We've got the contract to equip the space agency's shuttle hangar: one robot a year, and they want the first one under an orbiter as soon as it can do useful work. After each flight every tile on the belly has to be inspected and injected with a waterproofing chemical. People do that by hand now, arms overhead, in masks. I want a battery-driven mobile manipulator on mecanum wheels that drives under the parked orbiter, looks at each tile and injects it.

The tiles we start with hang 2.9 to 3.3 m up. The highest are at 4 m, so tell me how far you get. One parking spot should cover a patch of 2.5 by 1.2 m. The hole in a tile is 1 mm wide: land within 1 mm of it and never press harder than 70 kPa, or the tile breaks. It carries 25 kg of tooling, centre of mass within 50 mm of the mount. The chemical is dimethylethoxysilane at 3.5 bar, and its vapour burns, so the electrics mustn't set it off. On the way in it passes under beams at 1.75 m, along aisles 950 mm wide, and parks in a 2.6 m bay. The floor takes 2,000 kg and can be 30 mm out under one wheel. 0.25 m/s is fast enough. People work beside it, so it must stop when it touches someone. It runs a 10-hour shift at 144 V, rated 1,500 W, and the battery is swapped with our pallet jacks (700 mm over the forks, 85 mm high).

Keep parts and outside work under $300,000 a machine. We have the usual job shop: lathes, mills, printers, welding, sheet metal, a router, gear cutting. Nothing here machines more than 1.5 m in one go. Foundries, moulders, forges, extruders, heat treaters and platers are all within a day's drive.

**Design reasoning**

**What the hangar asks for**

The machine must fold to 1.75 m, then put a nozzle above 3.3 m. I size the structure for the full 2,000 kg, and the arm for 25 kg held 50 mm beyond its mount. One machine a year rules out tooling that only pays in series.

**Growing from beam height to tile height**

1. *A lifting deck between two columns.* A single telescopic mast would be simpler, but all the sway would pass through its narrow overlaps. I put a column at each end, 1,900 mm apart, and lift a deck 1,000 mm between them.

2. *The guide shafts travel with the deck.* Fixed shafts would have to stand a metre above the lowered deck, at about 2.6 m. Four hardened 75 mm shafts hang from the deck instead and run in bronze bushes in the columns. They are 1,250 mm long, so at full lift they still just fill the lower bushes.

3. *Two ball-screw actuators, 5 kN each.* The deck and all it carries come to roughly 510 kg. With the carriage at one end and the boom pointing outward, that end carries about 340 kg, or 3.3 kN.

4. *A second, short lift under the arm.* Moving the whole deck for each tile would be slow. A 120 mm square mast on rack and pinion moves 195 mm up and 175 mm down. Its 72 N m gearmotor on a 30 mm pitch radius gives 2.4 kN, against about 1.6 kN of weight.

**Covering a patch from one parking spot**

5. *Carriage plus rotating boom.* The carriage travels 1,400 mm and the nozzle reaches 760 + 233 = 993 mm from the mast. The patch's corner lies 814 mm from the mast at the end of travel. A plain cross-slide would need a deck as wide as the patch, and the aisle forbids that.

6. *Two ball screws, not one in the middle.* The folded tool plate, 490 mm wide, sinks between them; they leave 503 mm. One 2.8 N m motor drives both through a 2:1 belt and a link belt, for about 1.2 kN.

7. *Aluminium deck.* Each 80 x 200 x 10 beam weighs about 28 kg; in steel it would be 81. With 190 kg at mid-span the two bend about 0.08 mm. The rails need straight beds 1,760 mm long, beyond our machines. Levelling epoxy cast against a straightedge costs less than outside milling, so the price aim decides this.

8. *Boom.* It turns on a crossed-roller bearing through spur gears: 56 N m x 85/30 gives about 150 N m. A brake disc and ring scale on the fixed side let the boom hold and read its angle past the gear play. The 58 kg counterweight at 297 mm gives 168 N m, against 186 from the payload and about 160 from link, wrist and tool plate; the bearing takes the rest.

**Folding and aiming the tool**

9. *A link that folds through 180 degrees.* It works only upright or stowed, so a braked gearmotor presses it onto hard stops. Horizontal, it needs 25 x 9.81 x 0.538 = 132 N m, plus about 50 for its own parts; the drive gives 235.

10. *Pitch in two 45 degree halves.* A single 90 degree joint on a push rod would lose its lever at the ends. Two geared sectors double the tilt, but the load above them then counts twice: 25 x 9.81 x (0.038 + 2 x 0.221) = 118 N m, plus about 30 for the tool. The push rod gives 175 N m at its shortest lever. Yaw needs 40 + 9 N m, against 52.

11. *A sprung nozzle.* It yields 20 mm, with 20 to 35 N behind it. The FKM pad's contact ring runs from 14 to 30 mm, so 35 N / 553 mm² is about 63 kPa. A load cell sits beneath.

**Rolling, standing and stopping**

12. *Eight rollers to a wheel.* Each tread is 210 mm long at 45 degrees and covers about 45.1 degrees of the wheel, just over the 45 it must. Seven would leave gaps. The hubs are sand cast in A356, left and right hand, because sixteen slanted lugs would waste most of a billet.

13. *Drive inside the hub.* Taking a tenth of the weight for rolling and slopes, a wheel needs 1,960 / 4 x 0.21 = 103 N m. A 1.2 N m motor and a 225:1 reducer give about 215. A locking hub frees the wheel for towing.

14. *A rocker under one end.* Four wheels on a rigid frame would lift one off this floor. A plain pivot with 5 degrees each way allows 47 mm across the 544 mm track; springs would let the nozzle sway. Four self-locking 5 kN jacks steady the machine at work. 2,000 kg puts 4.9 kN on each if evenly spread, and about 5.7 on one corner with carriage and arm over it, which is within the jacks' 8 kN peak but over their rating. On this floor two on a diagonal can end up with nearly all of it, 2,000 x 9.81 / 2 = 9.8 kN each, so jacks rated above 10 kN must replace them.

15. *Touch stop.* A pressure-sensitive edge surrounds the base plate and opens two stop loops. Range sensors slow the base near obstacles.

**Power among burning vapour**

16. *Gel lead-acid blocks.* Lithium would be lighter, but costs more and the floor limit leaves room. Twelve 104 Ah blocks give 144 V and 15 kWh, low between the wheels. The pack slides out sideways; its ledges leave 824 mm for the pallet jack.

17. *Nitrogen purge.* Flameproof housings for every amplifier and computer would be heavy and dear. The pack and two sheet-metal boxes are flushed and kept at slight pressure, and a purge controller blocks the main switch until that is done.

**Cables and hoses**

One chain rises to the deck, one follows the carriage and two loop under the mast. Three trunks run unbroken to a distributor in the boom. The wrist's leads roll up inside the link tube, which gives slack for its roll. Hose and tool lead then coil loosely in the boot, for pitch and yaw.

**How it is made**

- Frame, rocker and columns: S235 plate and sections, laser-cut or sawn, welded; pivots bored in line afterwards.
- Deck, carriage and boom: 6061 plate and sections, with 5052 sheet; the head plates' lands and the mast's rail beds are milled after welding.
- Gears and pins: alloy or case-hardening steel, turned; teeth hobbed.
- Wrist: turned and milled 6061, with bronze links.
- Covers: ABS formed over a raised tool, which spares a finished mould and hand laying. This also serves the price aim.
- Bought: drives, bearings, rails, screws, chains, batteries, switchgear, purge and fluid units.

**Order of assembly and service**

1. Weld and paint the frame; fit base plate, actuators and columns.
2. Hang the rocker; fit pack, jacks and wheels.
3. Fit the boxes, nitrogen cylinder and lower covers.
4. Build the deck with carriage and mast; lower it onto the shafts.
5. Fit the hood, turret, boom, link and tool; cables go in before each cover closes.
6. Close the battery bay with panels that pull off by hand.

**Check against the brief**

- Tiles at 2.9 to 3.3 m: met; the nozzle reaches 3.71 m. Tiles at 4 m: missed by 0.29 m, and by 0.41 m once the columns are shortened for the beams. The rest needs another lift stage; may people do those tiles until then?
- Patch of 2.5 x 1.2 m: met, 814 mm needed of 993.
- Looking at each tile: to be tested; the camera is drawn, but which flaws must it find?
- Within 1 mm: to be tested. Bush play of 0.08 mm over 234 mm can move the nozzle 0.8 mm either way at full height, so the camera must correct each approach. The pitch joint's play adds to it.
- 70 kPa: missed at the inner lip, to be tested elsewhere. The broad pad averages 63 kPa at the end of its 20 mm of travel, but a load 0.5 mm off centre brings its edge to 70, so it needs a softer spring or a swivelling tip. The thin inner lip stands 0.5 mm proud and the fluid at 3.5 bar presses it on harder, at about 350 kPa. Must 3.5 bar reach the tile, or may a regulator hold it below 0.7 there, even with the hole blocked? The lip's own stiffness adds to that and must be measured. Beyond the travel, the load cell must stop the lift.
- 25 kg: met in link and pitch, 182 of 235 and 148 of 175 N m. Not shown in yaw: 49 of 52 N m includes an estimated 9 and leaves out boot and leads. Weigh the tool and measure their pull, or fit a larger drive.
- Silane at 3.5 bar: not shown; pump, valves and hose have no pressure rating yet and must be specified for it, then tested.
- Vapour safety: to be tested. Only the pack and the two boxes are purged; motors, brakes, fans and sensors outside them still need proof that they cannot ignite vapour. Each must become a type certified for it or be purged too, which takes more nitrogen. One flush and a shift use 936 + 1,440 = 2,376 of the cylinder's 2,600 litres, so a second flush needs a fresh cylinder. Tank and tool share the 224 left, so leakage must be measured.
- Beams at 1.75 m: missed. The folded link stands at 1,792 mm. Columns with their covers, guide shafts and lift stroke must each lose 60 mm, for 1,732 mm and a reach of 3.59 m. The folded tool plate would then run 18 mm into a cooler, the loop chains 6 mm into the centre lid and the chain that rises to the deck 26 mm into the base plate, so cooler and lid must make room and that chain must be shorter.
- Aisle and bay: met, 840 mm wide and 2,306 long; 880 of 950 and 2,346 of 2,600 with the added edges.
- 2,000 kg: met on an estimate of 1,700; to be weighed.
- Uneven floor: met by the wheels, 47 mm for 30. Missed by the jacks: they reach 25 mm below a level floor, but need 33 beside a wheel on a 30 mm rise, so the new ones need a longer stroke.
- 0.25 m/s: met, 0.30.
- Stop on touch: missed as a whole, since only the bumper senses it. Hood and battery panels stand 8 mm further out at the sides, and the hood 43 mm at the ends. The arm has no touch stop. Hood (underside too), panels and arm must get pressure-sensitive edges in the same stop loops; 20 mm a side makes 880 mm, still within the aisle. Near people base and arm must slow down until they stop within their give, for 993 mm at 45 degrees a second is 0.78 m/s. The tool plate must lose 40 mm of width, since it folds between the ball screws with 6.5 mm a side, and the edge on the link's end must fit the 18 mm left under the beams, of which a wheel on a 30 mm rise takes 11.
- 144 V: met. Ten hours: to be tested; it holds at an estimated mean of 930 W. A steady 1,500 W empties the usable 10.8 kWh in 7.2 hours, a miss that needs a second charged pack and a fresh nitrogen cylinder at mid-shift.
- Pallet jacks: met, 115 mm under the ledges for 85, and 824 between them for 700.
- $300,000: not costed. Epoxy beds, formed covers, lead-acid blocks and bought drives serve it, but drives certified for vapour will cost more, so it must be costed with them. Delivery times, which set the first machine's date, must be asked too.

The model that follows doesn't have these changes yet. I hold its release until jacks, yaw, silane parts, touch stop, vapour protection, height, lip pressure and cost are settled.

design.py (build123d, millimetres) builds the pieces and their assembly, and ends with product, the parts list, where each made piece names the folder of its shop programs. Part 1 of 6:

FILE: design.py
"""A mecanum-wheeled gantry robot that inspects and waterproofs the tiles under a space shuttle."""
import math
from collections import defaultdict, namedtuple
from contextlib import contextmanager
from functools import cache

from build123d import *


# Wheels. In a wheel's own frame z points outward from the middle of the tread.
WHEEL_R, WHEEL_X, WHEEL_Y = 210, 835, 272
WHEELS = {"front left": (-1, -1, 31), "front right": (-1, 1, 43), "rear left": (1, -1, 17), "rear right": (1, 1, 0)}  # end, side and how far it is turned
ROLLERS, ROLLER_AT, ROLLER_SLANT, WHEEL_RATIO = 8, 164, 45, 225
TREAD_HALF, TREAD_END_D, CORE_D, AXLE_D = 105, 62, 48, 17
LUG_IN, LUG_OUT, LUG_D, LUG_END_D, LUG_WEB = 108, 128, 46, 34, 14  # the lugs taper to stay 6 within the treads, which sink 2 under load
RIM_D, RIM_Z, HUB_BACK, DISC_D, DISC_Z = 300, 113, -104, 246, 80
DISC_PCD, DISC_BOLTS, LOCK_PCD, LOCK_D = 222, 10, 112, 85
WHEEL_SPLINE, PINION_SPLINE = (28, 34, 7), (21, 25, 5)  # ISO 14: minor, major, width
WHEEL_BEARING = (140, 175, 18)  # 61828
INNER_BEARING_Z, OUTER_BEARING_Z, SEAL_D = -86, 22, (150, 180)
SPINDLE_BACK, SPINDLE_SEAT, SPINDLE_END, SPINDLE_PILOT, SPINDLE_PCD = -136, -124, 40, 128, 156
STATOR_D, STATOR_Z, REDUCER_D, REDUCER_PCD = 100, (-114, -48), 110, 125
MOTOR_BEARING, MOTOR_BEARING_Z = (15, 32, 9), (-140, -34)  # 6002
SHIELD_BACK, CAN_PCD, CAN_END, BRAKE_PCD, RESOLVER_D, GLAND_AT = -146, 115, -210, 70, 52, 37

# Frame, rocker and jacks
FRAME_LOW, FRAME_TOP, FRAME_T, FRAME_END = 115, 490, 12, 1028
BAY_X, BAY_Y, POST, BULKHEAD_T, LEDGE = 472, 350, 40, 10, (60, 10)
SPINE_Y, SHELF_Z, SHELF_X, SADDLE_Y = 148, 318, (690, 1000), 190
PIVOT_Z, PIVOT_D, PIVOT_PCD, ROCKER_HALF, ROCKER_T, ROCKER_SWING = 260, 35, 53, 113, 20, 5
HANGER, PIVOT_BUSH, PIVOT_SHIM = (110, 95, 30), (42, 24, 2), (45, 2)
PIVOT_FACE, PIVOT_FACED = 74, 1.5  # how wide and deep hangers and webs are faced after welding
BUSH_SEAT = ROCKER_HALF - PIVOT_FACED + PIVOT_SHIM[1] + PIVOT_BUSH[2]
JACK_X, JACK_Y, JACK_Z, JACK_HALF, JACK_CLEAR, JACK_STROKE, JACK_BOLTS = 585, 368, 250, 34, 100, 125, (25, 27)
WEB_X, WEB_LOW, SPINE_HOLE, GROMMET_WALL = 926, 175, (620, 350), 2
PLATE_X, PLATE_Y, PLATE_T, PLATE_R, BUMPER = 1090, 392, 20, 10, 20  # the bumper's outer edge is at 1110 and 412
PLATE_TOP = FRAME_TOP + PLATE_T
PLATE_BOLTS = [(x, y) for x in (540, 740) for y in (-165, 165)]
CABLE_HOLES = [(640, 0), (800, -215), (800, 215)]
RANGER, RANGERS = (26, 40, 20), [(660, -365, -90), (1060, -270, 0), (1060, 270, 0), (660, 365, 90)]  # under each end of the base plate, with the way that each looks

# Battery pack: twelve gel blocks in series
BLOCK, POST_X, POST_H, PACK_Y, PACK_T, PACK_END_T, PACK_TOP, PACK_LIP = (306, 168, 211), 120, 14, 345, 4, 6, 372, 25
PACK_LOW, PACK_X, PACK_BOLT_Z = FRAME_LOW + LEDGE[1], BAY_X - PACK_END_T - 4, 150
PACK_GLANDS, PACK_PLUG_AT, PACK_PLUG, PURGE_IN, PURGE_OUT, PACK_SWITCH = [(390, -40), (390, 40)], (390, -225), (55, 110, 26), (-390, -270), (220, 270), (-390, 150)
VENT_IN, VENT_OUT, BURST_AT, BURST_D, PORT_HOLE = (-390, -130), (390, 270), (-150, 0), 63, 16.5
FUSE, FUSE_AT, HOLD_DOWN, LID_RIB, END_BAR = (70, 26, 24), (105, -135), (20, 660, 20), 20, (20, 12)
PACK_SIDE_BOLTS = [(x, s * (PACK_Y + 15)) for x in (-440, -BLOCK[0], -BLOCK[0] / 2, 0, BLOCK[0] / 2, BLOCK[0], 440) for s in (-1, 1)]
PACK_END_BOLTS = (-240, -80, 80, 240)
PACK_LID_BOLTS = PACK_SIDE_BOLTS + [(s * (PACK_X - END_BAR[0] / 2), y) for y in PACK_END_BOLTS for s in (-1, 1)]

# Columns and main lift
COLUMN_X, COLUMN_BACK, COLUMN_FRONT, COLUMN_T, COLUMN_BEND, COLUMN_TOP, FOOT_T = 950, 1025, 890, 8, 12, 1575, 15
SHAFT_D, SHAFT_Y, SHAFT_L, LIFT_STROKE = 75, 90, 1250, 1000
GUIDE, GUIDE_Z, BUSH_D, GUIDE_BOLT_X = (110, 278, 40), (1350, 1530), 86, 44
SHIM_T = SPINE_Y - COLUMN_T - GUIDE[1] / 2
COLUMN_BOLTS = [(x, y) for x in (905, 1005) for y in (-168, 168)]
ACTUATOR_D, ACTUATOR_MOTOR_X, ACTUATOR_BOLTS = 76, -105, [(x, y) for x in (-125, -50) for y in (-25, 25)]

# White covers
WALL, DRAFT, CORNER_R, EDGE_R, COLLAR, RIM_GAP = 4, 1.2, 24, 12, 4, 0.3
COVER_X, COVER_Y, COVER_IN, COVER_TOP, COVER_WALL = 1065, 404, 149, 930, 5
LID_X, LID_Y, LID_TOP, LID_POST_X = 886, 160, 955, 400
LID_FAR = COVER_IN - 1  # it stops short of the far cover's collars
COVER_POSTS = [(-870, 340), (870, 340)]
COWL_X, COWL_Y, COWL_BACK, COWL_LOW, COWL_KNEE, COWL_TOP = 1110, 156, 900, 935, 1048, 1292
SKIRT_X, SKIRT_Y, SKIRT_BACK = 1074, 146, 1032
COWL_STUDS, SKIRT_STUDS = [(-45, 1090), (45, 1250)], [(-45, 700), (45, 860)]  # a driver reaches them between actuator and shaft
HOOD_LOW, HOOD_LIP, HOOD_TOP, HOOD_X, HOOD_Y, HOOD_STEP = 1295, 1376, 1634, 1135, 420, 10
HOOD_R, HOOD_CORNER, HOOD_HOLLOW, LIP_T, GLUE_LINE = 16, 36, 20, 15, 0.1
HOOD_BULGE, HOOD_OPENING, HOOD_BOLTS = (18, 190), (876, 276), [(990, -330), (990, 330)]
PANEL_X, PANEL_LIP_X, PANEL_LIP_TOP, PANEL_TOP, PANEL_H, PANEL_BULGE, PANEL_STOP_X = 462, 497, 197, 472, 14, 30, 330
PANEL_STEP = 14  # the lip's ears begin above the lower edge
MAGNETS = [(-481, 156), (481, 156), (-300, 456), (300, 456)]

# Purged enclosures and what stands on the base plate
BOX_BACK, BOX_FRONT, BOX_LOW, BOX_TOP, BOX_LIP, BOX_END_T = 125, 370, 535, 900, 22, 6
BOX_MIDDLE = (BOX_BACK + BOX_FRONT) / 2
GASKET_T, GASKET_GAP, PIPE_HOLE, PANEL_HOLE = 3, 2, 25, 22.3  # closed-cell foam, squeezed by a third
MAIN_BOX, WET_BOX, WET_BOX_X = (750, 4), (380, 4), -440  # half length and wall
BOX_FOOT_Y, PORT_Z = (200, 340), 562
DOOR_PITCH, DOOR_END_BOLTS = 150, (-65, 65)  # screws all round keep the foam squeezed while the box is flushed
SOCKETS_Z, SOCKET_PITCH, SOCKET_WINDOW = 740, 50, (68, 118)  # three columns and five rows, with 55 free behind them
WET_SOCKET, UNIONS = (BOX_MIDDLE, 700), [(165 + 45 * k, 860) for k in range(4)]
COOLERS, COOLER, COOLER_FAN, COOLER_PAD = [(-230, 265), (395, 265)], (120, 150, 222), (146, 117), (85, 70, 35)
UNITS = {"Computer rack": (440, 266, 180), "Amplifier rack": (160, 150, 180), "Converter": (190, 70, 120), "Contactor": (70, 70, 75), "Pack fuse": (40, 100, 45),
         "Fuse block": (120, 60, 50), "Precharge unit": (56, 70, 50), "Stop receiver": (50, 50, 90), "Evaporator": (100, 120, 170), "Pressure switch": (50, 50, 50),
         "Chemical tank": (230, 260, 170), "Metering pump": (170, 110, 120), "Suction pump": (170, 120, 130), "Valve block": (160, 70, 80),
         "Purge controller": (150, 110, 90), "Dosing valve": (50, 30, 26), "Isolator": (90, 70, 70), "Brake relay": (24, 26, 60), "Shunt regulator": (200, 24, 120),
         "Door connector": (30, 90, 40), "Waste trap": (80, 130, 80), "Carbon filter": (70, 130, 70), "Sensor splitter": (30, 40, 18)}
ISOLATOR_AT, ISOLATOR_SHAFT = (598, 595), 8
MAIN_UNITS = [("Computer rack", 55, 715), *(("Evaporator", x, 810) for x, _ in COOLERS), *(("Amplifier rack", x, 635) for x in (-595, -425, -255)),
              *(("Converter", x, 776) for x in (-585, -385)), *(("Contactor", x, 595) for x in (371, 444, 517)),
              ("Precharge unit", 305, 595), ("Pack fuse", 666, 612), ("Fuse block", 405, 690), ("Stop receiver", 310, 745), ("Pressure switch", 310, 830),
              ("Isolator", *ISOLATOR_AT), *(("Brake relay", x, 675) for x in (297, 325)), ("Shunt regulator", -585, 856), ("Door connector", 662, 790)]
WET_UNITS = [("Chemical tank", -220, 715), ("Metering pump", 20, 800), ("Suction pump", 20, 635), ("Valve block", 230, 780), ("Pressure switch", 330, 620),
             ("Waste trap", 165, 635), ("Carbon filter", 255, 635)]
BOARD, BOARD_HOLES, BOARDS, STANDOFF = (160, 110, 1.6), [(x, y) for x in (-74, 0, 74) for y in (-49, 49)], [(560, 705), (560, 828)], 8
BOARD_PLUGS = {name: (x, y) for y, names in ((45, ("supply", "first loop", "second loop", "purge")), (-45, ("watchdog", "reset", "first coil", "second coil")))
               for name, x in zip(names, (-52, -22, 22, 52))} | {"mirror": (-70, -22)}
# On the main box's door; each is reached through a hole in the far cover.
CONTROLS, CONTROL_HOLE = [("Stop button", -640, 820), ("Stop button", 640, 820), ("Reset button", 560, 820), ("Isolator handle", *ISOLATOR_AT)], 44
CONTROLLER_AT = (-200, -10)
TANK_D, TANK_X, TANK_Y, TANK_Z, TANK_BANDS, TANK_BOLT_Y = 180, (-850, -170), -275, 615, (-680, -320), 102

# Deck and carriage
DECK_X, DECK_Y, DECK_END_T, DECK_LOW, HEAD_Z, HEAD_T = 1030, 390, 15, 1305, 1590, 20
HEAD_FACED = 2
SHAFT_TOP = HEAD_Z + HEAD_FACED
BEAM, BEAM_Y, BEAM_TOP, RISER = (80, 200, 10), 350, 1543, 50
LOOM_BORE, LOOM_INLET, MOTOR_HOLE, CROSSING, CHAIN_FEED = 36, 42, (-740, 1393), (868, 1443), (-215, 1400)  # the cables' ways through the beams
Rail = namedtuple("Rail", "width height block_width block_length top bolts screw thread pitch count")
X_RAIL, Z_RAIL = Rail(23, 22, 48, 84, 40, (17.5, 17.5), 6, 8, 60, 29), Rail(20, 17.5, 44, 77.5, 30, (18, 16), 5, 6, 60, 9)  # HGH25CA and HGH20CA
X_RAIL_LENGTH, Z_RAIL_LENGTH, X_STROKE, X_BLOCKS = 1760, 535, 700, 120
RAIL_BED, BED_SHOULDER, MAST_SEAT = (40, 2), 3, (24, 1)  # width and depth of what the rails lie on
SCREW_Y, SCREW_Z, SCREW_D, SCREW_LEAD, SUPPORT_D, SUPPORT_BOLTS, NUT_BOLTS = 264, 1520, 25, 25, 76, 38, 21  # the tool plate folds down between the screws
JOURNAL_D, SUPPORT_RING, LOCK_NUT_T = 17, (28, 25), 5
MOTOR_CENTRES, X_MOTOR_BOLTS, MOTOR_SLOT, PULLEY_X, PULLEYS, PULLEY_L, BELT_W = 133.6, 35, 3, 1066, (24, 48), 24, 15  # centres of a 450 belt
X_MOTOR_Z, IDLER_D, IDLER_CORE, IDLER_L, ECCENTRIC = SCREW_Z - MOTOR_CENTRES, 42, 28, 40, 7
BELT_T, BELT_DIP = 2, 32  # a 1300 belt is tight at this dip; the eccentric takes up 1.8 more or gives 1.5 back
GUARD_T, GUARD_Z, GUARD_Y, GUARD_DEPTH, GUARD_LIP, GUARD_BOLT_Y = 2, (1338, 1574), 385, 57, 16, 180
CARRIAGE_X, CARRIAGE, CARRIAGE_T, SPOT_FACE = 95, (180, 152, 380), 20, (13, 2)
RAIL_Z = BEAM_TOP + RAIL_BED[1]
CARRIAGE_Z = RAIL_Z + X_RAIL.top
NUT_HANGER, HANGER_BOLTS, NUT_D, CARRIAGE_HOLE = (80, 105, 20), 28, 47, (-60, 215)
SWITCH_Y, SWITCH_L, SPLITTER_AT = 120, 26, (960, 1443)

# Second lift
MAST, MAST_WALL, MAST_LOW, MAST_TOP, MAST_CAP_T, MAST_FOOT_T = 120, 8, 1226, 1765, 20, 10
MAST_UP, MAST_DOWN, STOW_AT = 195, 175, 375  # the carriage's place for stowing
SIDE_T, SIDE_X, Z_BLOCKS, LIFT_MOTOR_BOLTS, TIE = 15, (-152, 80), 41, 32, (15, 40)
PINION_BEARING, PINION_FLOAT = (20, 42, 12), 0.5  # 6004
SIDE_Y, SIDE_LOW = MAST / 2 - MAST_SEAT[1] + Z_RAIL.top, MAST_LOW + MAST_UP
PINION_Z, TIE_Z = (SIDE_LOW + CARRIAGE_Z) / 2, SIDE_LOW + 60
Gear = namedtuple("Gear", "module teeth thinned width", defaults=(0.1, 0))
LIFT_PINION, RACK, RACK_TEETH, RACK_BOLTS = Gear(2, 30), (20, 25), 67, (-165, -55, 55, 165)
PINION_X = -(MAST / 2 + RACK[1] - LIFT_PINION.module + LIFT_PINION.module * LIFT_PINION.teeth / 2)
RACK_Z = PINION_Z - 2 * math.pi * LIFT_PINION.module

# Cable chains: width, thickness, radius of the bend, pitch. Each run is longer than half the stroke that shortens it, by 17 or more.
TALL_CHAIN, TALL_CHAIN_X, TALL_CHAIN_Y, TALL_CHAIN_Z = (70, 36, 78, 42), 978, -190, (1128, 610)
LOOP_CHAIN, LOOP_CHAIN_Z, LOOP_RUN, LOOPS = (50, 32, 88, 36), 1200, 105, [(0, 6), (122, -34)]
BRACKET_T, BRACKET_BOLT = 5, 38
DECK_CHAIN, DECK_CHAIN_X, DECK_CHAIN_Y, TOW_X, TOW_T = (46, 34, 75, 36), (-110, 325), 272, -110, 8
TRAY_X, TRAY_T, TRAY_BEND, TRAY_LAP = (-150, 740), 6, 9, 30
TRAY_Z = CARRIAGE_Z - NUT_HANGER[1] - TOW_T - DECK_CHAIN[1] - 2 * DECK_CHAIN[2]

# Boom. In its own frame the axis of rotation is x = 0 and the heights are the product's.
BOOM_REACH, BOOM_Z, BOOM_W, BOOM_H, BOOM_WALL, BOOM_BEND, BOOM_NOSE, BOOM_TAIL, KEEL_T = 760, 1862, 200, 120, 5, 7.5, -500, 227, 15
BOOM_LOW = BOOM_Z - BOOM_H / 2
KEEL_TOP, KEEL_Y, KEEL_NOSE = BOOM_LOW + KEEL_T, BOOM_W / 2 - BOOM_WALL, -630
WEIGHT, WEIGHT_LOW, WEIGHT_BOLTS, TAIL_T = (140, 300, 175), 1760, [(y, z) for y in (-55, 55) for z in (1840, 1895)], 20
TURRET_D, TURRET_PCD, TURRET_BORE = 120, 62, 36
SLEW_BEARING, SLEW_PCD, SLEW_BOLTS, SLEW_RECESS = (80, 165, 22), (97, 148), 10, 3  # crossed roller ring RU124
GEAR_W, STOW_W = 13, 17
SLEW_GEAR, SLEW_IDLER, SLEW_PINION = (Gear(2, teeth, 0.08, GEAR_W) for teeth in (85, 60, 30))  # a mesh goes tight when its centres close by 0.22
SLEW_DISC, SLEW_SCALE, READER_ANGLE, READER_BOLTS, CALIPER_BOLTS = (176, 4, 20), (112, 128, 3), 33, (121, 134), [(150, -18), (150, 18)]
STOW_GEAR, STOW_PINION = Gear(2.5, 40, width=STOW_W), Gear(2.5, 18, width=STOW_W)
IDLER_BUSH, STOW_BUSH, STUD_FLANGE, STUD_PCD, STUD_SEAT, STUD_PILOT = (20, 25), (40, 46), (58, 8), 46, 22, (24, 4)
POD_D, POD_H, POD_PILOT, POD_BOLTS, PROBE_X = 146, 52, 60, 42, -505
DISTRIBUTOR, DISTRIBUTOR_AT, DISTRIBUTOR_EAR, PLUG_ROW = (152, 56, 22), (-378, -45), 83, 14
PLUG_COLUMNS = [(-65, 16), (-44, 16), (-20, 21), (5, 21), (33, 26), (62, 26)]  # place and size of its M12, M17 and M23 sockets
CHEEK_R, CHEEK_Y, CHEEK_T, CHEEK_FLOOR, CHEEK_COVER_T, TONGUE = 64, 74, 31, 12, 3, 100
STOW_BEARING, TRUNNION_D, TRUNNION_IN, TRUNNION_BORE, TRUNNION_PCD, STOW_MOTOR_BOLTS = (60, 78, 10), 66, 64, 34, 48, 30  # 61812
STOW_PILOT = (TRUNNION_BORE - 0.08, 5)
STOP_ARM, STOP_LUG, STOW_SWING, CHEEK_POCKET = (12, 49.5), (38, 50), 180, (54, 216)
DOWEL, SMALL_DOWEL, DOWEL_IN = (6, 20), (4, 12), 14  # ISO 2338, and how deep it is pressed

# Link and wrist
TUBE_D, TUBE_BORE, TUBE_LOW, TUBE_TOP, TUBE_CAP_T, TUBE_SPIGOT = 140, 128, 1767, 2100, 10, 16
ROLL_RECESS, ROLL_PILOT, WRIST_FLOAT = 3, (24, 4), 2
TUBE_SCREWS, TUBE_PLUGS = range(30, 360, 90), (1937, 2087)
ROLL_D, ROLL_TOP, ROLL_PCD, ROLL_OUT_PCD, ROLL_POSE = 94, 1874, 78, 44, -10
WRIST_BEARING, WRIST_BEARING_Z, WRIST_LOW, WRIST_TOP = (105, 130, 13), 2065, 2062, 2112  # 61821
CRADLE_X, CRADLE_Y, CRADLE_T, CRADLE_BOLT_X, CRADLE_D = 33, 30, 10, 20, 102
LEAD_R, LEAD_ANGLES, LEAD_BORE, LEAD_POCKET = 43, (-27, 0, 27), 10, 15  # tool lead, hose and yaw lead each have a bush in the wrist's base
SECTOR, SECTOR_W, SECTOR_FLAT, SECTOR_BOLTS = Gear(2, 27), 30, 13, [(x, y) for x in (-12.5, 12.5) for y in (-8.5, 8.5)]
PIN_D, CRANK, LINK_T, LINK_Y, ROD_FOOT, SADDLE_T, PITCH_SWING = 10, 39, 10, 15.2, (-24, 1904), 8, 45
PUSH_MOTOR = (40, 44)  # its diameter and how far it lies beside the cylinder
PITCH_Z = WRIST_TOP + SECTOR_FLAT
KNUCKLE_Z = PITCH_Z + SECTOR.module * SECTOR.teeth
YAW_D, YAW_HALF, YAW_FLAT, YAW_PCD, YAW_BOLTS, YOKE_T, YOKE_R, YOKE_RISE = 78, 36, 36, 36, 24, 8, 28, 51
YAW_Z = KNUCKLE_Z + SECTOR_FLAT + SADDLE_T + YAW_FLAT
NECK_D, NECK_BORE, NECK_PCD, NOTCH, BOOT_D, PLEAT, CUFF = 55, 18, 35, 10.5, 172, 10, 10.5
FLANGE_D, FLANGE_PCD, FLANGE_PILOT = 50, 40, (25, 6)  # ISO 9409-1-40-4-M6
TOOL_Z, TOOL_T, TOOL_X, TOOL_Y, TOOL_R = 2342, 8, (-103, 415), 245, 140
NOZZLE_X, NOZZLE_D, NOZZLE_H, NOZZLE_TURN, NOZZLE_SCREW, CELL_H, CAMERA_AT = 233, 31, 130, -28, 74, 25, (230, 130)
NOZZLE_TRAVEL, NOZZLE_POST, NOZZLE_PORT, PORT_ANGLES, RETURN_R, FEED_BORE = 20, (20, 82), 113, (68, 112), 5.5, 2
TIP_H, TIP_CUP, TIP_MOUTH, TIP_PROUD, TIP_GROOVE = 8, 6, 3, 0.5, (8.4, 14)
Spring = namedtuple("Spring", "wire outer coils free fitted")
NOZZLE_SPRING = Spring(1.2, 11.5, 22, 82, 55)  # 20 N, and 35 N at the end of the travel
NOZZLE_ROOF = NOZZLE_POST[1] + NOZZLE_TRAVEL + 2
VALVE_AT, CLIPS, CLIP_R, CLIP_EYE = (150, 55), (128, 308), 43, (11, 36)
HOSE_D, TUBING_D, TOOL_LEAD_D = 9, 4, 7  # the hose is three tubes in a braided sleeve
JUNCTION_AT, JUNCTION_BOLTS = (-20, -195), [(x, y) for x in (-55, 0, 55) for y in (-25, 25)]

# Metric screws: pitch, clearance hole, cap head, hexagon key
Metric = namedtuple("Metric", "pitch clear head key")
METRIC = {3: Metric(0.5, 3.4, 5.5, 2.5), 4: Metric(0.7, 4.5, 7, 3), 5: Metric(0.8, 5.5, 8.5, 4), 6: Metric(1, 6.6, 10, 5), 8: Metric(1.25, 9, 13, 6),
          10: Metric(1.5, 11, 16, 8), 12: Metric(1.75, 13.5, 18, 10), 16: Metric(2, 17.5, 24, 14)}
UP, DOWN, EAST, WEST, NORTH, SOUTH = (0, 0, 1), (0, 0, -1), (1, 0, 0), (-1, 0, 0), (0, 1, 0), (0, -1, 0)
CUT = Mode.SUBTRACT

# ---------------------------------------------------------------- features

Hole = namedtuple("Hole", "at along d depth tap thread sink ream tag pitch", defaults=(0, 0, 0, 0, "", 0))


def polar(radius, angle):
    return radius * math.cos(math.radians(angle)), radius * math.sin(math.radians(angle))


def circle(pcd, count, start=0):
    return [polar(pcd / 2, start + 360 * k / count) for k in range(count)]


def square(a, b=None, at=(0, 0)):
    return [(at[0] + i * a, at[1] + j * (b or a)) for i in (-1, 1) for j in (-1, 1)]


def level(points, z):
    return [(x, y, z) for x, y in points]


def plain(d, points, along, depth):
    return [Hole(at, along, d, depth) for at in points]


def clear(m, points, along, depth, tag="screw", sunk=False):
    """Clearance holes; a sunk one takes an ISO 10642 head."""
    return [Hole(at, along, METRIC[m].clear, depth, sink=2.24 * m * sunk, tag=tag) for at in points]


def tapped(m, points, along, thread, through=False, pitch=0):
    step = pitch or METRIC[m].pitch
    thread += 2.2 * step * through
    return [Hole(at, along, round(m - step, 1), thread + (0.5 if through else 3 * step), m, thread, pitch=pitch) for at in points]


def reamed(d, points, along, depth):
    return [Hole(at, along, round(d - (0.2 if d < 8 else 0.3 if d < 13 else 0.5), 1), depth + 2, ream=d) for at in points]


@cache
def drill_shape(d, depth, tap, thread, sink):
    mouth = [(sink / 2, 0.5), (sink / 2, 0), ((tap or d) / 2, ((tap or d) - sink) / 2)] if sink else [((tap or d) / 2, 0.5)]
    screwed = [(tap / 2, -thread), (d / 2, -thread)] if tap else []
    points = [(0, 0.5), *mouth, *screwed, (d / 2, -depth), (0, -depth - 0.3 * d)]
    return Solid.revolve(Face(Wire.make_polygon([(r, 0, z) for r, z in points])), 360, Axis.Z)


def mouth_of(hole):
    return Location(Plane(hole.at, z_dir=-Vector(hole.along)))


def drilled(builder, *sets):
    """Cuts the holes and ends the piece, which keeps its blank and its hole table for the shop."""
    blank, holes = builder.part, [hole for some in sets for hole in some]
    if holes:
        add([mouth_of(h) * drill_shape(h.ream or h.d, h.depth, h.tap, h.thread, h.sink) for h in holes], mode=CUT, clean=False)
    part = builder.part
    part.blank, part.holes, part.fold = blank, holes, getattr(builder, "fold", None)
    return part


def block(x0, x1, y0, y1, z0, z1, mode=Mode.ADD):
    add(Solid.make_box(abs(x1 - x0), abs(y1 - y0), abs(z1 - z0), Plane((min(x0, x1), min(y0, y1), min(z0, z1)))), mode=mode)


def rod(d, at, along, length, mode=Mode.ADD):
    """A round bar from a point, or from each of a list of points."""
    add([Solid.make_cylinder(d / 2, length, Plane(p, z_dir=along)) for p in (at if isinstance(at, list) else [at])], mode=mode)


def outline(*corners, plane=Plane.XY):
    """A sketch through corners (x, y) or (x, y, radius)."""
    with BuildSketch(plane) as s:
        with BuildLine():
            Polyline([c[:2] for c in corners], close=True)
        make_face()
        for radius in {c[2] for c in corners if len(c) > 2 and c[2]}:
            fillet([v for v in s.vertices() if any(c[2:] == (radius,) and math.dist(c[:2], (v.X, v.Y)) < 1e-4 for c in corners)], radius)
    face = s.sketch.face()
    return face if face.normal_at().dot(plane.z_dir) > 0 else -face


def rectangle(x0, x1, y0, y1, radius=0, plane=Plane.XY):
    return outline((x0, y0, radius), (x1, y0, radius), (x1, y1, radius), (x0, y1, radius), plane=plane)


def turned(*profile, at=Location(), mode=Mode.ADD):
    """Revolves corners (diameter, z) or (diameter, z, chamfer) about z."""
    corners, points = [Vector(c[0] / 2, 0, c[1]) for c in profile], []
    for k, (corner, given) in enumerate(zip(corners, profile)):
        beside = corners[k - 1], corners[(k + 1) % len(corners)]
        points += [corner + (other - corner).normalized() * given[2] for other in beside] if len(given) > 2 else [corner]
    add(at * Solid.revolve(Face(Wire.make_polygon(points)), 360, Axis.Z), mode=mode)


def sleeve(bore, outside, z0, z1, mode=Mode.ADD):
    turned((bore, z0), (outside, z0), (outside, z1), (bore, z1), mode=mode)


def box_section(w, h, wall, length):
    """Hollow section along z, its corners rounded to one and a half walls."""
    extrude(rectangle(-w / 2, w / 2, -h / 2, h / 2, 1.5 * wall), length)
    extrude(rectangle(wall - w / 2, w / 2 - wall, wall - h / 2, h / 2 - wall, 0.5 * wall), length, mode=CUT)


def folded(path, t, length):
    """Sheet bent at each corner of the path, which is its right-hand face; it runs along z. A corner is (x, y, inner radius), or (x, y) for one thickness."""
    ways = [(Vector(*b[:2]) - Vector(*a[:2])).normalized() for a, b in zip(path, path[1:])]
    lefts = [Vector(-w.Y, w.X) for w in ways]
    near, far, bends = [path[0]], [tuple(Vector(*path[0]) + lefts[0] * t)[:2]], []
    for k, (x, y, *given) in enumerate(path[1:-1]):
        radius, turn = given[0] if given else t, math.atan2(ways[k].cross(ways[k + 1]).Z, ways[k].dot(ways[k + 1]))
        near.append((x, y, radius + t * (turn > 0)))
        far.append((*tuple(Vector(x, y) + (lefts[k] + lefts[k + 1]) * (t / (1 + math.cos(turn))))[:2], radius + t * (turn < 0)))
        bends.append((turn, radius))
    extrude(outline(*near, path[-1], tuple(Vector(*path[-1]) + lefts[-1] * t)[:2], *far[::-1]), length)
    return [corner[:2] for corner in path], bends, t, length


def pitch_r(gear):
    return gear.module * gear.teeth / 2


def toothed(gear, z0, z1):
    """A disc with involute teeth of 20 degrees, one of them on +x."""
    r, m, step = pitch_r(gear), gear.module, 360 / gear.teeth
    base, root, tip = r * math.cos(math.radians(20)), r - 1.25 * m, r + m
    involute = lambda q: math.degrees(math.tan(a := math.acos(min(base / q, 1))) - a)
    half = lambda q: math.degrees((math.pi * m / 2 - gear.thinned) / (2 * r)) + involute(r) - involute(q)
    low, edges = max(base, root + 0.3 * m), []
    foot = half(low) + math.degrees(0.12 * m / root)
    for a in (k * step for k in range(gear.teeth)):
        for s in (-1, 1):
            flank = [polar(q, a + s * half(q)) for q in (low, 0.58 * low + 0.42 * tip, tip)]
            edges += [Edge.make_line(polar(root, a + s * foot), flank[0]), Edge.make_three_point_arc(*flank)]
        edges += [Edge.make_line(polar(tip, a - half(tip)), polar(tip, a + half(tip))), Edge.make_line(polar(root, a + foot), polar(root, a + step - foot))]
    add(Pos(0, 0, z0) * Solid.extrude(Face(Wire(edges)), (0, 0, z1 - z0)), clean=False)


def bored(d, z0, z1):
    """A through bore with a lead-in at each end."""
    points = [(0, z0), (d + 1, z0), (d, z0 + 0.5), (d, z1 - 0.5), (d + 1, z1), (0, z1)]
    add(Solid.revolve(Face(Wire.make_polygon([(a / 2, 0, z) for a, z in points])), 360, Axis.Z), mode=CUT, clean=False)


def keyway(bore, z0, z1):
    """For a 6 x 6 key, DIN 6885, on +x."""
    block(0, bore / 2 + 2.8, -3.01, 3.01, z0, z1, CUT)


def key_seat(d, z0, z1):
    extrude(rectangle(-3, 3, z0, z1, 2.99, Plane.YZ.offset(d / 2 - 3.5)), 6, mode=CUT)


def flat_bore(d, z0, z1):
    """A bore for a shaft with a flat 1.5 deep on +x."""
    add(Solid.make_cylinder(d / 2 + 0.01, z1 - z0, Plane((0, 0, z0))) - Solid.make_box(d, d, z1 - z0, Plane((d / 2 - 1.48, -d / 2, z0))), mode=CUT)


# ---------------------------------------------------------------- standard parts


@cache
def make_screw(head, m, length):
    """ISO 4762 cap, ISO 10642 countersunk or ISO 7380 button head screw."""
    size, tip = METRIC[m], min(0.6, 0.12 * m)
    crown = {"cap": [(m, 0), (size.head, 0), (size.head, m, 0.1 * m), (0, m)], "sunk": [(m, -0.62 * m), (2.24 * m, 0), (0, 0)],
             "button": [(m, 0), (1.8 * m, 0), (1.8 * m, 0.08 * m), (1.5 * m, 0.33 * m), (0.9 * m, 0.55 * m), (0, 0.55 * m)]}[head]
    with BuildPart() as p:
        turned((0, -length), (m, -length, tip), *crown)
        key = size.key * (1 if head == "cap" else 0.8)
        extrude(outline(*circle(key * 1.155, 6), plane=Plane.XY.offset(crown[-1][1])), -0.45 * m, mode=CUT)
    return p.part


@cache
def make_ring(bore, outside, width):
    with BuildPart() as p:
        turned((bore, 0, 0.2), (outside, 0, 0.2), (outside, width, 0.2), (bore, width, 0.2))
    return p.part


@cache
def make_race(size, outer):
    bore, outside, w = size
    d = bore + 0.32 * (outside - bore) + 0.1 * outer
    track = [(d, 0), (d, 0.3 * w), (d + 0.4 * w, w / 2), (d, 0.7 * w), (d, w)] if bore > 25 else [(d, 0), (d, w)]
    seat = outside if outer else bore
    with BuildPart() as p:
        turned(*track, (seat, w, 0.3), (seat, 0, 0.3))
    return p.part


@cache
def make_dowel(d, length):
    with BuildPart() as p:
        turned((0, 0), (d, 0, d / 10), (d, length, d / 10), (0, length))
    return p.part


@cache
def make_key(length):
    """Parallel key 6 x 6, DIN 6885 A, along z, its underside on x = 0."""
    with BuildPart() as p:
        extrude(rectangle(-3, 3, 0, length, 2.99, Plane.YZ), 6)
    return p.part


@cache
def make_magnet(height):
    with BuildPart() as p:
        turned((0, 0), (18, 0, 0.2), (18, height, 0.2), (0, height))
    return p.part


@cache
def make_grommet(bore, length):
    """Rubber bush for a cable hole; its collar lies on z = 0."""
    d = bore + 2 * GROMMET_WALL + 0.4
    with BuildPart() as p:
        turned((bore, -length, 0.5), (d, -length, 0.5), (d, 0), (d + 5, 0), (d + 5, 2, 0.5), (bore, 2, 1))
    return p.part


@cache
def make_port(bore):
    """Push-in fitting M5 with a sealing coat on its thread."""
    with BuildPart() as p:
        turned((bore, -4), (5, -4, 0.4), (5, 0), (8, 0), (8, 12, 1), (bore, 12))
        extrude(outline(*circle(8 / math.cos(math.pi / 6) + 0.2, 6)), 5)
        rod(bore, (0, 0, 0), UP, 5, CUT)
    return p.part


@cache
def make_wall_port(screw, d, height, bore=0):
    """A fitting or valve that a nut draws onto its seal, on z = 0; valves are drawn shut."""
    with BuildPart() as p:
        turned((bore, -12), (screw, -12, 0.5), (screw, 0), (d, 0), (d, height, 2), (bore, height))
    return p.part


@cache
def make_gland():
    with BuildPart() as p:
        turned((10.2, -8), (16, -8), (16, 0), (19, 0), (19, 20, 3), (10.2, 20))
        extrude(outline(*circle(23, 6)), 5)
        rod(10.2, (0, 0, 0), UP, 5, CUT)
    return p.part


# ---------------------------------------------------------------- wheels


def roller_place(hand, k):
    """The frame of roller k: z along its axle toward the outer side, x away from the wheel's axis."""
    return Rot(0, 0, 360 * k / ROLLERS) * Pos(ROLLER_AT, 0, 0) * Rot(-hand * ROLLER_SLANT, 0, 0)


def hub_casting(hand, stock):
    """Drum, dished rim and sixteen lugs; stock is what is left on the faces that are machined."""
    seat, back, front, s = WHEEL_BEARING[1] - 0.05, INNER_BEARING_Z, OUTER_BEARING_Z + WHEEL_BEARING[2], stock
    bore = [(RIM_D - 14, RIM_Z), (DISC_D, 92), (DISC_D, DISC_Z), (176, DISC_Z, 1), (176, front + 1), (seat, front), (seat, OUTER_BEARING_Z), (164, OUTER_BEARING_Z),
            (164, back + WHEEL_BEARING[2]), (seat, back + WHEEL_BEARING[2]), (seat, back, 0.5), (SEAL_D[1], back), (SEAL_D[1], HUB_BACK, 1)]
    cored = [(RIM_D - 14 - 3 * s, RIM_Z), (DISC_D - 2 * s, 92 + s / 2), (DISC_D - 2 * s, DISC_Z + s), (158, DISC_Z + s), (158, HUB_BACK)]
    with BuildPart() as p:
        turned((256, HUB_BACK), (256, -84), (236, -72), (204, -52), (204, 36), (244, 58), (RIM_D, 99), (RIM_D, RIM_Z, 3), *(cored if s else bore))
        for end in (-1, 1):
            middle = end * (LUG_IN + LUG_OUT) / 2
            web = outline((0, -16), (0, 16), (-84, 24 - 10 * end * hand), (-84, -24 - 10 * end * hand), plane=Plane.XY.offset(middle - LUG_WEB / 2))
            flank = [(LUG_D / 2, 0, end * LUG_IN), ((LUG_D + LUG_END_D) / 4 + 1, 0, middle), (LUG_END_D / 2, 0, end * LUG_OUT)]
            outer, inner = end * (LUG_OUT + s / 2), end * (LUG_IN - s / 2)
            core = Wire.make_polygon([flank[2], *[(LUG_END_D / 2, 0, outer)] * (s > 0), (0, 0, outer), (0, 0, inner), *[(LUG_D / 2, 0, inner)] * (s > 0), flank[0]], close=False)
            boss = Solid.revolve(Face(Wire([Edge.make_three_point_arc(*flank), *core.edges()])), 360, Axis.Z)
            lug = boss + Solid.extrude(web, (0, 0, LUG_WEB))
            add([roller_place(hand, k) * lug for k in range(ROLLERS)])
        turned((0, HUB_BACK - 30), (256, HUB_BACK - 30), (256, HUB_BACK), *(cored if s else bore)[::-1], (0, RIM_Z), mode=CUT)
    return p.part


@cache
def make_hub(hand):
    """Cast wheel hub; hand 1 and -1 mirror each other."""
    axles = [Plane(roller_place(hand, k)) for k in range(ROLLERS)]
    with BuildPart() as p:
        add(hub_casting(hand, 0))
        return drilled(p, tapped(6, level(circle(DISC_PCD, DISC_BOLTS, 180 / DISC_BOLTS), DISC_Z), DOWN, 13),
                       *(reamed(AXLE_D, [tuple(a.origin + a.z_dir * end * LUG_OUT)], tuple(a.z_dir * -end), LUG_OUT - LUG_IN) for a in axles for end in (-1, 1)))


@cache
def make_tread():
    """Barrel whose outline keeps the wheel round; 90 Shore A polyurethane, moulded as rubber"""
    with BuildPart() as p:
        with BuildSketch(Plane.XZ):
            with BuildLine():
                arc = ThreePointArc((TREAD_END_D / 2, -TREAD_HALF), (WHEEL_R - ROLLER_AT, 0), (TREAD_END_D / 2, TREAD_HALF))
                Polyline(arc @ 1, (CORE_D / 2, TREAD_HALF), (CORE_D / 2, -TREAD_HALF), arc @ 0)
            make_face()
        revolve(axis=Axis.Z)
    return p.part


@cache
def make_roller_core():
    h, collar, seat = TREAD_HALF, LUG_IN - 9.2, 25.96
    with BuildPart() as p:
        turned((CORE_D, -h), (CORE_D, h), (32, h, 0.5), (32, collar), (seat, collar, 0.5), (seat, collar - 17), (20, collar - 17),
               (20, 17 - collar), (seat, 17 - collar), (seat, -collar, 0.5), (32, -collar), (32, -h, 0.5))
        return drilled(p)


@cache
def make_roller_bearing():
    """Needle and thrust bearing NKX 17, running on the bare axle"""
    with BuildPart() as p:
        turned((AXLE_D, -16), (26, -16, 0.5), (26, 0), (30, 0), (30, 9), (AXLE_D, 9))
    return p.part


@cache
def make_roller_axle():
    """Hexagon head, ground shank and M16 thread."""
    d = AXLE_D - 0.05
    with BuildPart() as p:
        turned((0, -LUG_OUT), (d, -LUG_OUT), (d, LUG_OUT - 9), (16, LUG_OUT - 8), (16, LUG_OUT + 12, 1.5), (0, LUG_OUT + 12))
        extrude(outline(*circle(22 / math.cos(math.pi / 6), 6), plane=Plane.XY.offset(-LUG_OUT)), -6)
        return drilled(p)


@cache
def make_thin_nut():
    """Self-locking; it is run on until the axle has no end play, and does not draw the lugs together."""
    with BuildPart() as p:
        extrude(outline(*circle(24 / math.cos(math.pi / 6), 6)), 8)
        rod(16, (0, 0, 0), UP, 8, CUT)
    return p.part


@cache
def make_face_disc():
    z = DISC_Z
    with BuildPart() as p:
        turned((LOCK_D + 0.1, z - 6, 0.5), (175.9, z - 6, 0.5), (175.9, z), (DISC_D - 1, z, 0.5), (DISC_D - 1, z + 10, 1), (192, z + 10), (184, z + 6), (LOCK_D + 0.1, z + 6, 0.5))
        return drilled(p, clear(6, level(circle(DISC_PCD, DISC_BOLTS, 180 / DISC_BOLTS), z + 10), DOWN, 10, "rim", True), clear(6, level(circle(LOCK_PCD, 6), z + 6), DOWN, 12, "lock", True))


def splined(size, play, z0, z1, mode=Mode.ADD):
    """Six straight splines of ISO 14, their tips broken."""
    minor, across, width = size[0] + play, size[1] - 1 + play, size[2] + play
    rod(minor, (0, 0, z0), UP, z1 - z0, mode)
    add([Rot(0, 0, a) * Solid.make_box(across, width, z1 - z0, Plane((-across / 2, -width / 2, z0))) for a in (0, 60, 120)], mode=mode)


@cache
def make_locking_hub():
    """Both its tiers are fluted between the screws."""
    z = DISC_Z - 6
    with BuildPart() as p:
        turned((0, z - 12), (128, z - 12), (128, z), (LOCK_D, z), (LOCK_D, z + 26, 4), (72, z + 26), (72, z + 38, 2), (42.2, z + 38), (42.2, z + 30), (0, z + 30))
        splined(WHEEL_SPLINE, 0.06, z - 12, z + 27, CUT)
        rod(7, level(circle(57, 6, 30), z + 38), UP, 2.5)
        rod(18, level(circle(LOCK_D + 9, 6), z + 14), UP, 12, CUT)
        rod(16, level(circle(80, 6), z + 26), UP, 12, CUT)
        return drilled(p, tapped(6, level(circle(LOCK_PCD, 6), z), DOWN, 12, True))


@cache
def make_locking_dial():
    z = DISC_Z + 24
    with BuildPart() as p:
        turned((0, z), (42, z), (42, z + 12, 1.5), (0, z + 12))
        extrude(rectangle(-18, 18, -3.5, 3.5, 3, Plane.XY.offset(z + 12)), 4)
    return p.part


def reducer_dowels():
    """They take the wheel's torque, 4.8 kN each when the brake holds all it can."""
    return circle(REDUCER_PCD, 3, 30)


@cache
def make_spindle():
    """The wheel's fixed axle, which is also the motor's housing"""
    back, seat, end, wall, journal = SPINDLE_BACK, SPINDLE_SEAT, SPINDLE_END, MOTOR_BEARING_Z[1], WHEEL_BEARING[0] - 0.02
    with BuildPart() as p:
        turned((104, back, 0.5), (SPINDLE_PILOT, back, 1), (SPINDLE_PILOT, seat), (180, seat, 0.5), (180, seat + 16, 0.5), (SEAL_D[0], seat + 16), (SEAL_D[0], INNER_BEARING_Z, 1),
               (journal, INNER_BEARING_Z), (journal, end, 1), (REDUCER_D + 0.05, end, 1), (REDUCER_D + 0.05, -18), (27, -18), (27, wall + 9), (32, wall + 9), (32, wall, 0.5),
               (90, wall), (90, STATOR_Z[1]), (STATOR_D + 0.04, STATOR_Z[1]), (STATOR_D + 0.04, back + 10, 1), (104, back + 10))
        return drilled(p, tapped(10, level(circle(SPINDLE_PCD, 6), seat), UP, 15), tapped(5, level(circle(CAN_PCD, 4, 45), back), UP, 11),
                       tapped(6, level(circle(REDUCER_PCD, 6), end), DOWN, 15), reamed(DOWEL[0], level(reducer_dowels(), end), DOWN, DOWEL[1] / 2))


@cache
def make_wheel_stator():
    z0, z1 = STATOR_Z
    with BuildPart() as p:
        turned((58, z0 + 8), (64, z0 + 8), (64, z0, 2), (94, z0, 2), (94, z0 + 8), (STATOR_D, z0 + 8), (STATOR_D, z1), (88, z1), (88, z1 + 8, 2), (64, z1 + 8, 2), (64, z1), (58, z1))
    return p.part


@cache
def make_motor_shaft():
    """Flats drive the brake and the reducer"""
    rear, front = MOTOR_BEARING_Z
    with BuildPart() as p:
        turned((0, -200), (12, -200, 0.5), (12, rear), (15.01, rear, 0.5), (15.01, rear + 9), (20, rear + 9, 0.5), (20, front, 0.5), (15.01, front), (15.01, front + 9, 0.3),
               (14, front + 9), (14, 10, 0.5), (0, 10))
        block(4.5, 10, -10, 10, -200, SHIELD_BACK, CUT)
        block(5.5, 10, -10, 10, -16, 10, CUT)
        return drilled(p)


@cache
def make_end_shield():
    """Its bearing floats"""
    z, rear = SHIELD_BACK, MOTOR_BEARING_Z[0]
    with BuildPart() as p:
        turned((27, z), (126, z, 0.5), (126, SPINDLE_BACK, 0.5), (103.95, SPINDLE_BACK), (103.95, rear + 9, 0.5), (32, rear + 9, 0.5), (32, rear - 0.3), (27, rear - 0.3))
        return drilled(p, clear(5, level(circle(CAN_PCD, 4, 45), z), UP, 10), tapped(4, level(circle(BRAKE_PCD, 3, 30), z), UP, 10), plain(8, [(0, 44.5, z)], UP, 15))


@cache
def make_brake_body():
    z = SHIELD_BACK
    with BuildPart() as p:
        turned((24.4, z), (80, z), (80, z - 28, 2), (24.4, z - 28), (24.4, z - 10.2), (58, z - 10.2), (58, z - 3.8), (24.4, z - 3.8))
        return drilled(p, clear(4, level(circle(BRAKE_PCD, 3, 30), z - 28), UP, 28))


@cache
def make_brake_disc():
    z = SHIELD_BACK
    with BuildPart() as p:
        turned((0, z - 2), (24, z - 2), (24, z - 4), (56, z - 4), (56, z - 10), (24, z - 10), (24, z - 22), (0, z - 22))
        flat_bore(12, z - 22, z - 2)
    return p.part


@cache
def make_resolver_rotor():
    with BuildPart() as p:
        rod(29, (0, 0, -198), UP, 18)
        flat_bore(12, -198, -180)
    return p.part


@cache
def make_motor_can():
    z = SHIELD_BACK
    with BuildPart() as p:
        turned((0, CAN_END), (102, CAN_END, 2), (102, z - 6), (126, z - 6, 0.5), (126, z, 0.5), (96, z, 0.5), (96, -180), (RESOLVER_D + 0.04, -180, 0.5), (RESOLVER_D + 0.04, -198),
               (44, -198), (44, CAN_END + 6), (0, CAN_END + 6))
        return drilled(p, clear(5, level(circle(CAN_PCD, 4, 45), z - 6), UP, 6), [Hole((0, GLAND_AT, CAN_END), UP, 14.5, 31, 16, 11, pitch=1.5)])

@cache
def make_reducer_case():
    """Two-stage cycloidal reducer, 15 x 15; its flange also holds the outer wheel bearing"""
    z = SPINDLE_END
    with BuildPart() as p:
        turned((30, -14), (REDUCER_D, -14, 1), (REDUCER_D, z), (150, z), (150, z + 12, 1), (60, z + 12), (60, z + 6), (80, z + 6), (80, 16), (40, 16), (40, -11), (30, -11))
        return drilled(p, clear(6, level(circle(REDUCER_PCD, 6), z + 12), DOWN, 12), reamed(DOWEL[0], level(reducer_dowels(), z + 12), DOWN, 12))


@cache
def make_reducer_input():
    with BuildPart() as p:
        rod(39.8, (0, 0, -10.9), UP, 26.8)
        flat_bore(14, -11, 11)
    return p.part


@cache
def make_reducer_output():
    with BuildPart() as p:
        turned((0, 16.05), (79.8, 16.05), (79.8, SPINDLE_END + 5.95), (59.8, SPINDLE_END + 5.95), (59.8, 54), (0, 54))
        splined(WHEEL_SPLINE, 0, 54, 100)
    return p.part


# ---------------------------------------------------------------- frame, rocker and jacks
# Upright plates are drawn in their own plane, with the height above the floor as y.


def wheel_seat(t):
    """Pilot and bolt holes for a spindle."""
    rod(SPINDLE_PILOT + 0.4, (WHEEL_X, WHEEL_R, 0), UP, t, CUT)
    return clear(10, [(WHEEL_X + x, WHEEL_R + y, t) for x, y in circle(SPINDLE_PCD, 6)], DOWN, t)


def column_opening(t):
    """The way down for two guide shafts and the lift actuator with its motor, at x = COLUMN_X."""
    with BuildPart() as p:
        extrude(rectangle(COLUMN_X - 155, COLUMN_X + 46, -47, 47, 44), t)
        extrude(rectangle(COLUMN_X - 42, COLUMN_X + 42, -SHAFT_Y - 42, SHAFT_Y + 42, 41), t)
    return p.part


@cache
def make_bulkhead():
    with BuildPart() as p:
        extrude(rectangle(-BAY_Y, BAY_Y, FRAME_LOW, FRAME_TOP), BULKHEAD_T)
        extrude(rectangle(-70, 70, 385, 435, 24), BULKHEAD_T, mode=CUT)
        return drilled(p)


@cache
def make_upright():
    """A screw through it locks the battery pack with its tip."""
    with BuildPart() as p:
        box_section(POST, POST, 4, FRAME_TOP - FRAME_LOW)
        return drilled(p, tapped(8, [(POST / 2, 0, PACK_BOLT_Z - FRAME_LOW)], WEST, POST, True))


@cache
def make_bay_rail():
    """On the outer two, screw heads set the height of the battery panel."""
    with BuildPart() as p:
        box_section(POST, 50, 4, 2 * BAY_X)
        return drilled(p, tapped(5, [(-POST / 2, PANEL_TOP + 6 - (FRAME_TOP - 25), BAY_X + s * PANEL_STOP_X) for s in (-1, 1)], EAST, 4, True))


@cache
def make_ledge():
    with BuildPart() as p:
        block(-LEDGE[0] / 2, LEDGE[0] / 2, -LEDGE[1] / 2, LEDGE[1] / 2, 0, 2 * BAY_Y)
        return drilled(p)


@cache
def make_spine(wheeled):
    """Side of the box girder at each end; the wheeled one carries a spindle, the other clears the rocker."""
    root, top = BAY_X + BULKHEAD_T, FRAME_TOP - FRAME_T
    under = [(700, FRAME_LOW, 60), (945, FRAME_LOW, 60), (945, SHELF_Z, 20)] if wheeled else [(560, 150, 30), (SHELF_X[0] - 10, SHELF_Z, 30)]
    with BuildPart() as p:
        extrude(outline((root, 150), *under, (SHELF_X[1] + 8, SHELF_Z, 8), (FRAME_END, 400), (FRAME_END, top), (root, top)), FRAME_T)
        rod(30 + 2 * GROMMET_WALL, (*SPINE_HOLE, 0), UP, FRAME_T, CUT)
        return drilled(p, plain(9, [(950, 440, FRAME_T), (970, 372, FRAME_T)], DOWN, FRAME_T), wheel_seat(FRAME_T) if wheeled else [])


@cache
def make_spine_web():
    """Ties the wheeled spines together against the wheels' side force"""
    with BuildPart() as p:
        extrude(rectangle(FRAME_T - SPINE_Y, SPINE_Y - FRAME_T, WEB_LOW, SHELF_Z), FRAME_T)
        return drilled(p)


@cache
def make_saddle():
    """Top of the box girder, under the base plate."""
    with BuildPart() as p:
        extrude(rectangle(BAY_X + BULKHEAD_T, FRAME_END, -SADDLE_Y, SADDLE_Y), FRAME_T)
        add(column_opening(FRAME_T), mode=CUT)
        rod(70 + 2 * GROMMET_WALL, (*CABLE_HOLES[0], 0), UP, FRAME_T, CUT)
        return drilled(p, tapped(10, level(PLATE_BOLTS + COLUMN_BOLTS, FRAME_T), DOWN, FRAME_T, True))


@cache
def make_shelf():
    """Floor of the box girder, on which the lift actuator stands"""
    with BuildPart() as p:
        extrude(rectangle(*SHELF_X, FRAME_T - SPINE_Y, SPINE_Y - FRAME_T), FRAME_T)
        extrude(rectangle(745, 785, -90, 90, 19), FRAME_T, mode=CUT)
        return drilled(p, clear(8, [(COLUMN_X + x, y, 0) for x, y in ACTUATOR_BOLTS], UP, FRAME_T))


@cache
def make_hanger():
    """Bearing block of the rocker, its origin on the pivot and on the seat of the bush. The two are bored and spot-faced in line once they are welded in."""
    w, h, t = HANGER
    with BuildPart() as p:
        block(-w / 2, w / 2, SHELF_Z - PIVOT_Z - h, SHELF_Z - PIVOT_Z, PIVOT_FACED - t, PIVOT_FACED)
        rod(PIVOT_FACE - 14, (0, 0, 0), UP, PIVOT_FACED, CUT)
        rod(PIVOT_BUSH[0], (0, 0, 0), DOWN, t, CUT)
        return drilled(p)


@cache
def make_pivot_bush():
    """Its bore closes by 0.07 when it is pressed in"""
    d, length, collar = PIVOT_BUSH
    with BuildPart() as p:
        turned((PIVOT_D + 0.1, -length, 0.5), (d + 0.08, -length, 0.7), (d + 0.08, 0), (55, 0), (55, collar - 0.1), (PIVOT_D + 0.1, collar - 0.1, 0.5))
        return drilled(p)


@cache
def make_pivot_pin():
    length = ROCKER_T - 2 * PIVOT_FACED + PIVOT_SHIM[1] + PIVOT_BUSH[1] + PIVOT_BUSH[2] - 1
    with BuildPart() as p:
        turned((0, -length), (PIVOT_D - 0.04, -length, 1), (PIVOT_D - 0.04, 0), (70, 0, 0.5), (70, 8, 0.5), (0, 8))
        return drilled(p, clear(8, level(circle(PIVOT_PCD, 3, 270), 8), DOWN, 8))


def web_land():
    """It runs right across the web, so that the shim ring slides in along it."""
    return rectangle(-PIVOT_FACE / 2, PIVOT_FACE / 2, -75, 50, 8)


@cache
def make_rocker_web():
    """Cross plate of the rocker, its origin on the pivot. The welded rocker is faced on both sides of each web and bored in line"""
    y, seat = SPINE_Y - FRAME_T, ROCKER_T - PIVOT_FACED
    with BuildPart() as p:
        extrude(outline((-y, -110), (-70, -60, 40), (70, -60, 40), (y, -110), (y, 38), (-y, 38)), ROCKER_T)
        extrude(web_land(), PIVOT_FACED, mode=CUT)
        rod(PIVOT_FACE - 2, (0, 0, seat), UP, PIVOT_FACED, CUT)
        rod(PIVOT_D, (0, 0, 0), UP, ROCKER_T, CUT)
        return drilled(p, tapped(8, level(circle(PIVOT_PCD, 3, 270), seat), DOWN, seat - PIVOT_FACED, True))


@cache
def make_rocker_cheek():
    """Its top edge meets the girder at the end of the rocker's swing"""
    swing = math.radians(ROCKER_SWING)
    top = PIVOT_Z + round((SHELF_Z - PIVOT_Z - SPINE_Y * math.sin(swing)) / math.cos(swing), 1)
    x0, x1 = WHEEL_X - ROCKER_HALF, WHEEL_X + ROCKER_HALF
    with BuildPart() as p:
        extrude(outline((x0, FRAME_LOW, 30), (x1, FRAME_LOW, 30), (x1, top, 4), (x0, top, 4)), FRAME_T)
        return drilled(p, wheel_seat(FRAME_T))


@cache
def make_jack_bracket():
    root = BAY_X + BULKHEAD_T
    with BuildPart() as p:
        extrude(outline((root, 125), (530, 125), (JACK_X + 36, JACK_Z - 45), (JACK_X + 36, JACK_Z + 45, 6), (root, JACK_Z + 55)), BULKHEAD_T)
        rod(58, (JACK_X, JACK_Z, 0), UP, BULKHEAD_T, CUT)
        return drilled(p, clear(6, level(square(*JACK_BOLTS, (JACK_X, JACK_Z)), BULKHEAD_T), DOWN, BULKHEAD_T))


@cache
def make_jack():
    """Screw jack with its gearmotor on +y."""
    h = JACK_HALF
    with BuildPart() as p:
        extrude(rectangle(-h, h, -h, h, 4, Plane.XY.offset(JACK_Z - 35)), 70)
        turned((0, 135), (32, 135, 2), (32, 205), (46, 205), (46, 296, 3), (38, 296), (38, 415, 3), (0, 415))
        rod(56, (0, h, JACK_Z), NORTH, 140)
        rod(24, (0, -h, JACK_Z), SOUTH, 5)
        turned((0, 135), (20.2, 135), (20.2, 225), (26, 225), (26, 235 + JACK_STROKE), (0, 235 + JACK_STROKE), mode=CUT)
        return drilled(p, tapped(6, [(x, h, JACK_Z + z) for x, z in square(*JACK_BOLTS)], SOUTH, 12))


@cache
def make_jack_screw():
    """Its stroke reaches past the level floor, so that it bears on an uneven one."""
    low, top = JACK_CLEAR, JACK_STROKE + 235
    with BuildPart() as p:
        turned((0, low), (60, low, 1), (60, low + 7), (28, low + 16), (20, low + 16), (20, top - 10), (25.8, top - 10), (25.8, top), (0, top))
    return p.part


def both_ends(points):
    return [(s * x, s * y) for s in (1, -1) for x, y in points]


def box_feet(box):
    return [(s * (box[0] - 30), y) for s in (-1, 1) for y in BOX_FOOT_Y]


def side_posts():
    return both_ends(COVER_POSTS) + [(0, -COVER_POSTS[0][1])]


def ranger_places():
    return [Rot(0, 0, end) * Pos(x, y, FRAME_TOP) * Rot(0, 0, way) * Rot(180, 0, 0) for end in (0, 180) for x, y, way in RANGERS]


def ranger_ears():
    return [(0, s * (RANGER[1] / 2 + 6), 3) for s in (-1, 1)]


@cache
def make_range_sensor():
    """It hangs under the base plate, which is z = 0, and looks along +x"""
    x, y, h = RANGER
    with BuildPart() as p:
        extrude(rectangle(-x / 2, x / 2, -y / 2, y / 2, 3), h)
        extrude(rectangle(-7, 7, -y / 2 - 12, y / 2 + 12, 3), 3)
        rod(16, (0, 0, h / 2 + 1), EAST, x / 2 + 5)
        return drilled(p, clear(4, ranger_ears(), DOWN, 3))


@cache
def make_base_plate():
    t = PLATE_T
    feet = box_feet(MAIN_BOX) + [(-WET_BOX_X - x, -y) for x, y in box_feet(WET_BOX)] + [(x, TANK_Y + s * TANK_BOLT_Y) for x in TANK_BANDS for s in (-1, 1)]
    with BuildPart() as p:
        extrude(rectangle(-PLATE_X, PLATE_X, -PLATE_Y, PLATE_Y, PLATE_R), t)
        add([Rot(0, 0, a) * column_opening(t) for a in (0, 180)], mode=CUT)
        rod(70 + 2 * GROMMET_WALL, level(both_ends(CABLE_HOLES[:1]), 0), UP, t, CUT)
        rod(36 + 2 * GROMMET_WALL, level([(-x, y) for x, y in CABLE_HOLES[1:]], 0), UP, t, CUT)
        return drilled(p, clear(10, level(both_ends(PLATE_BOLTS), t), DOWN, t, "frame"), clear(10, level(both_ends(COLUMN_BOLTS), t), DOWN, t, "column"),
                       clear(6, level(side_posts() + both_ends([(LID_POST_X, 0)]), 0), UP, t, "post"), tapped(8, level(feet, t), DOWN, t, True),
                       tapped(4, [(CONTROLLER_AT[0] - x, CONTROLLER_AT[1] + y, t) for x, y in ears("Purge controller", 0, 0)], DOWN, 9),
                       tapped(4, [(*tuple((at * Pos(*ear)).position)[:2], 0) for at in ranger_places() for ear in ranger_ears()], UP, 9))


@cache
def make_bumper():
    """Half of the round rubber edge of the base plate; a touch anywhere along it opens both stop loops."""
    x, y, w = PLATE_X, PLATE_Y, BUMPER
    with BuildPart() as p:
        extrude(rectangle(-x - w, x + w, -y - w, y + w, PLATE_R + w), PLATE_T)
        fillet(p.edges().filter_by(Axis.Z, reverse=True), 0.4 * PLATE_T)
        extrude(rectangle(-x, x, -y, y, PLATE_R), PLATE_T, mode=CUT)
        block(-2 * x, 0.5, -2 * y, 2 * y, 0, PLATE_T, CUT)
    return p.part


# ---------------------------------------------------------------- battery pack


def hat(half, low, top, lip, t, radius, middle=0):
    """Path for folded(): a channel that opens toward +y, with its lips turned outward."""
    left, right = middle - half, middle + half
    return [(left - lip, top - t), (left, top - t, radius), (left, low, radius), (right, low, radius), (right, top - t, radius), (right + lip, top - t)]
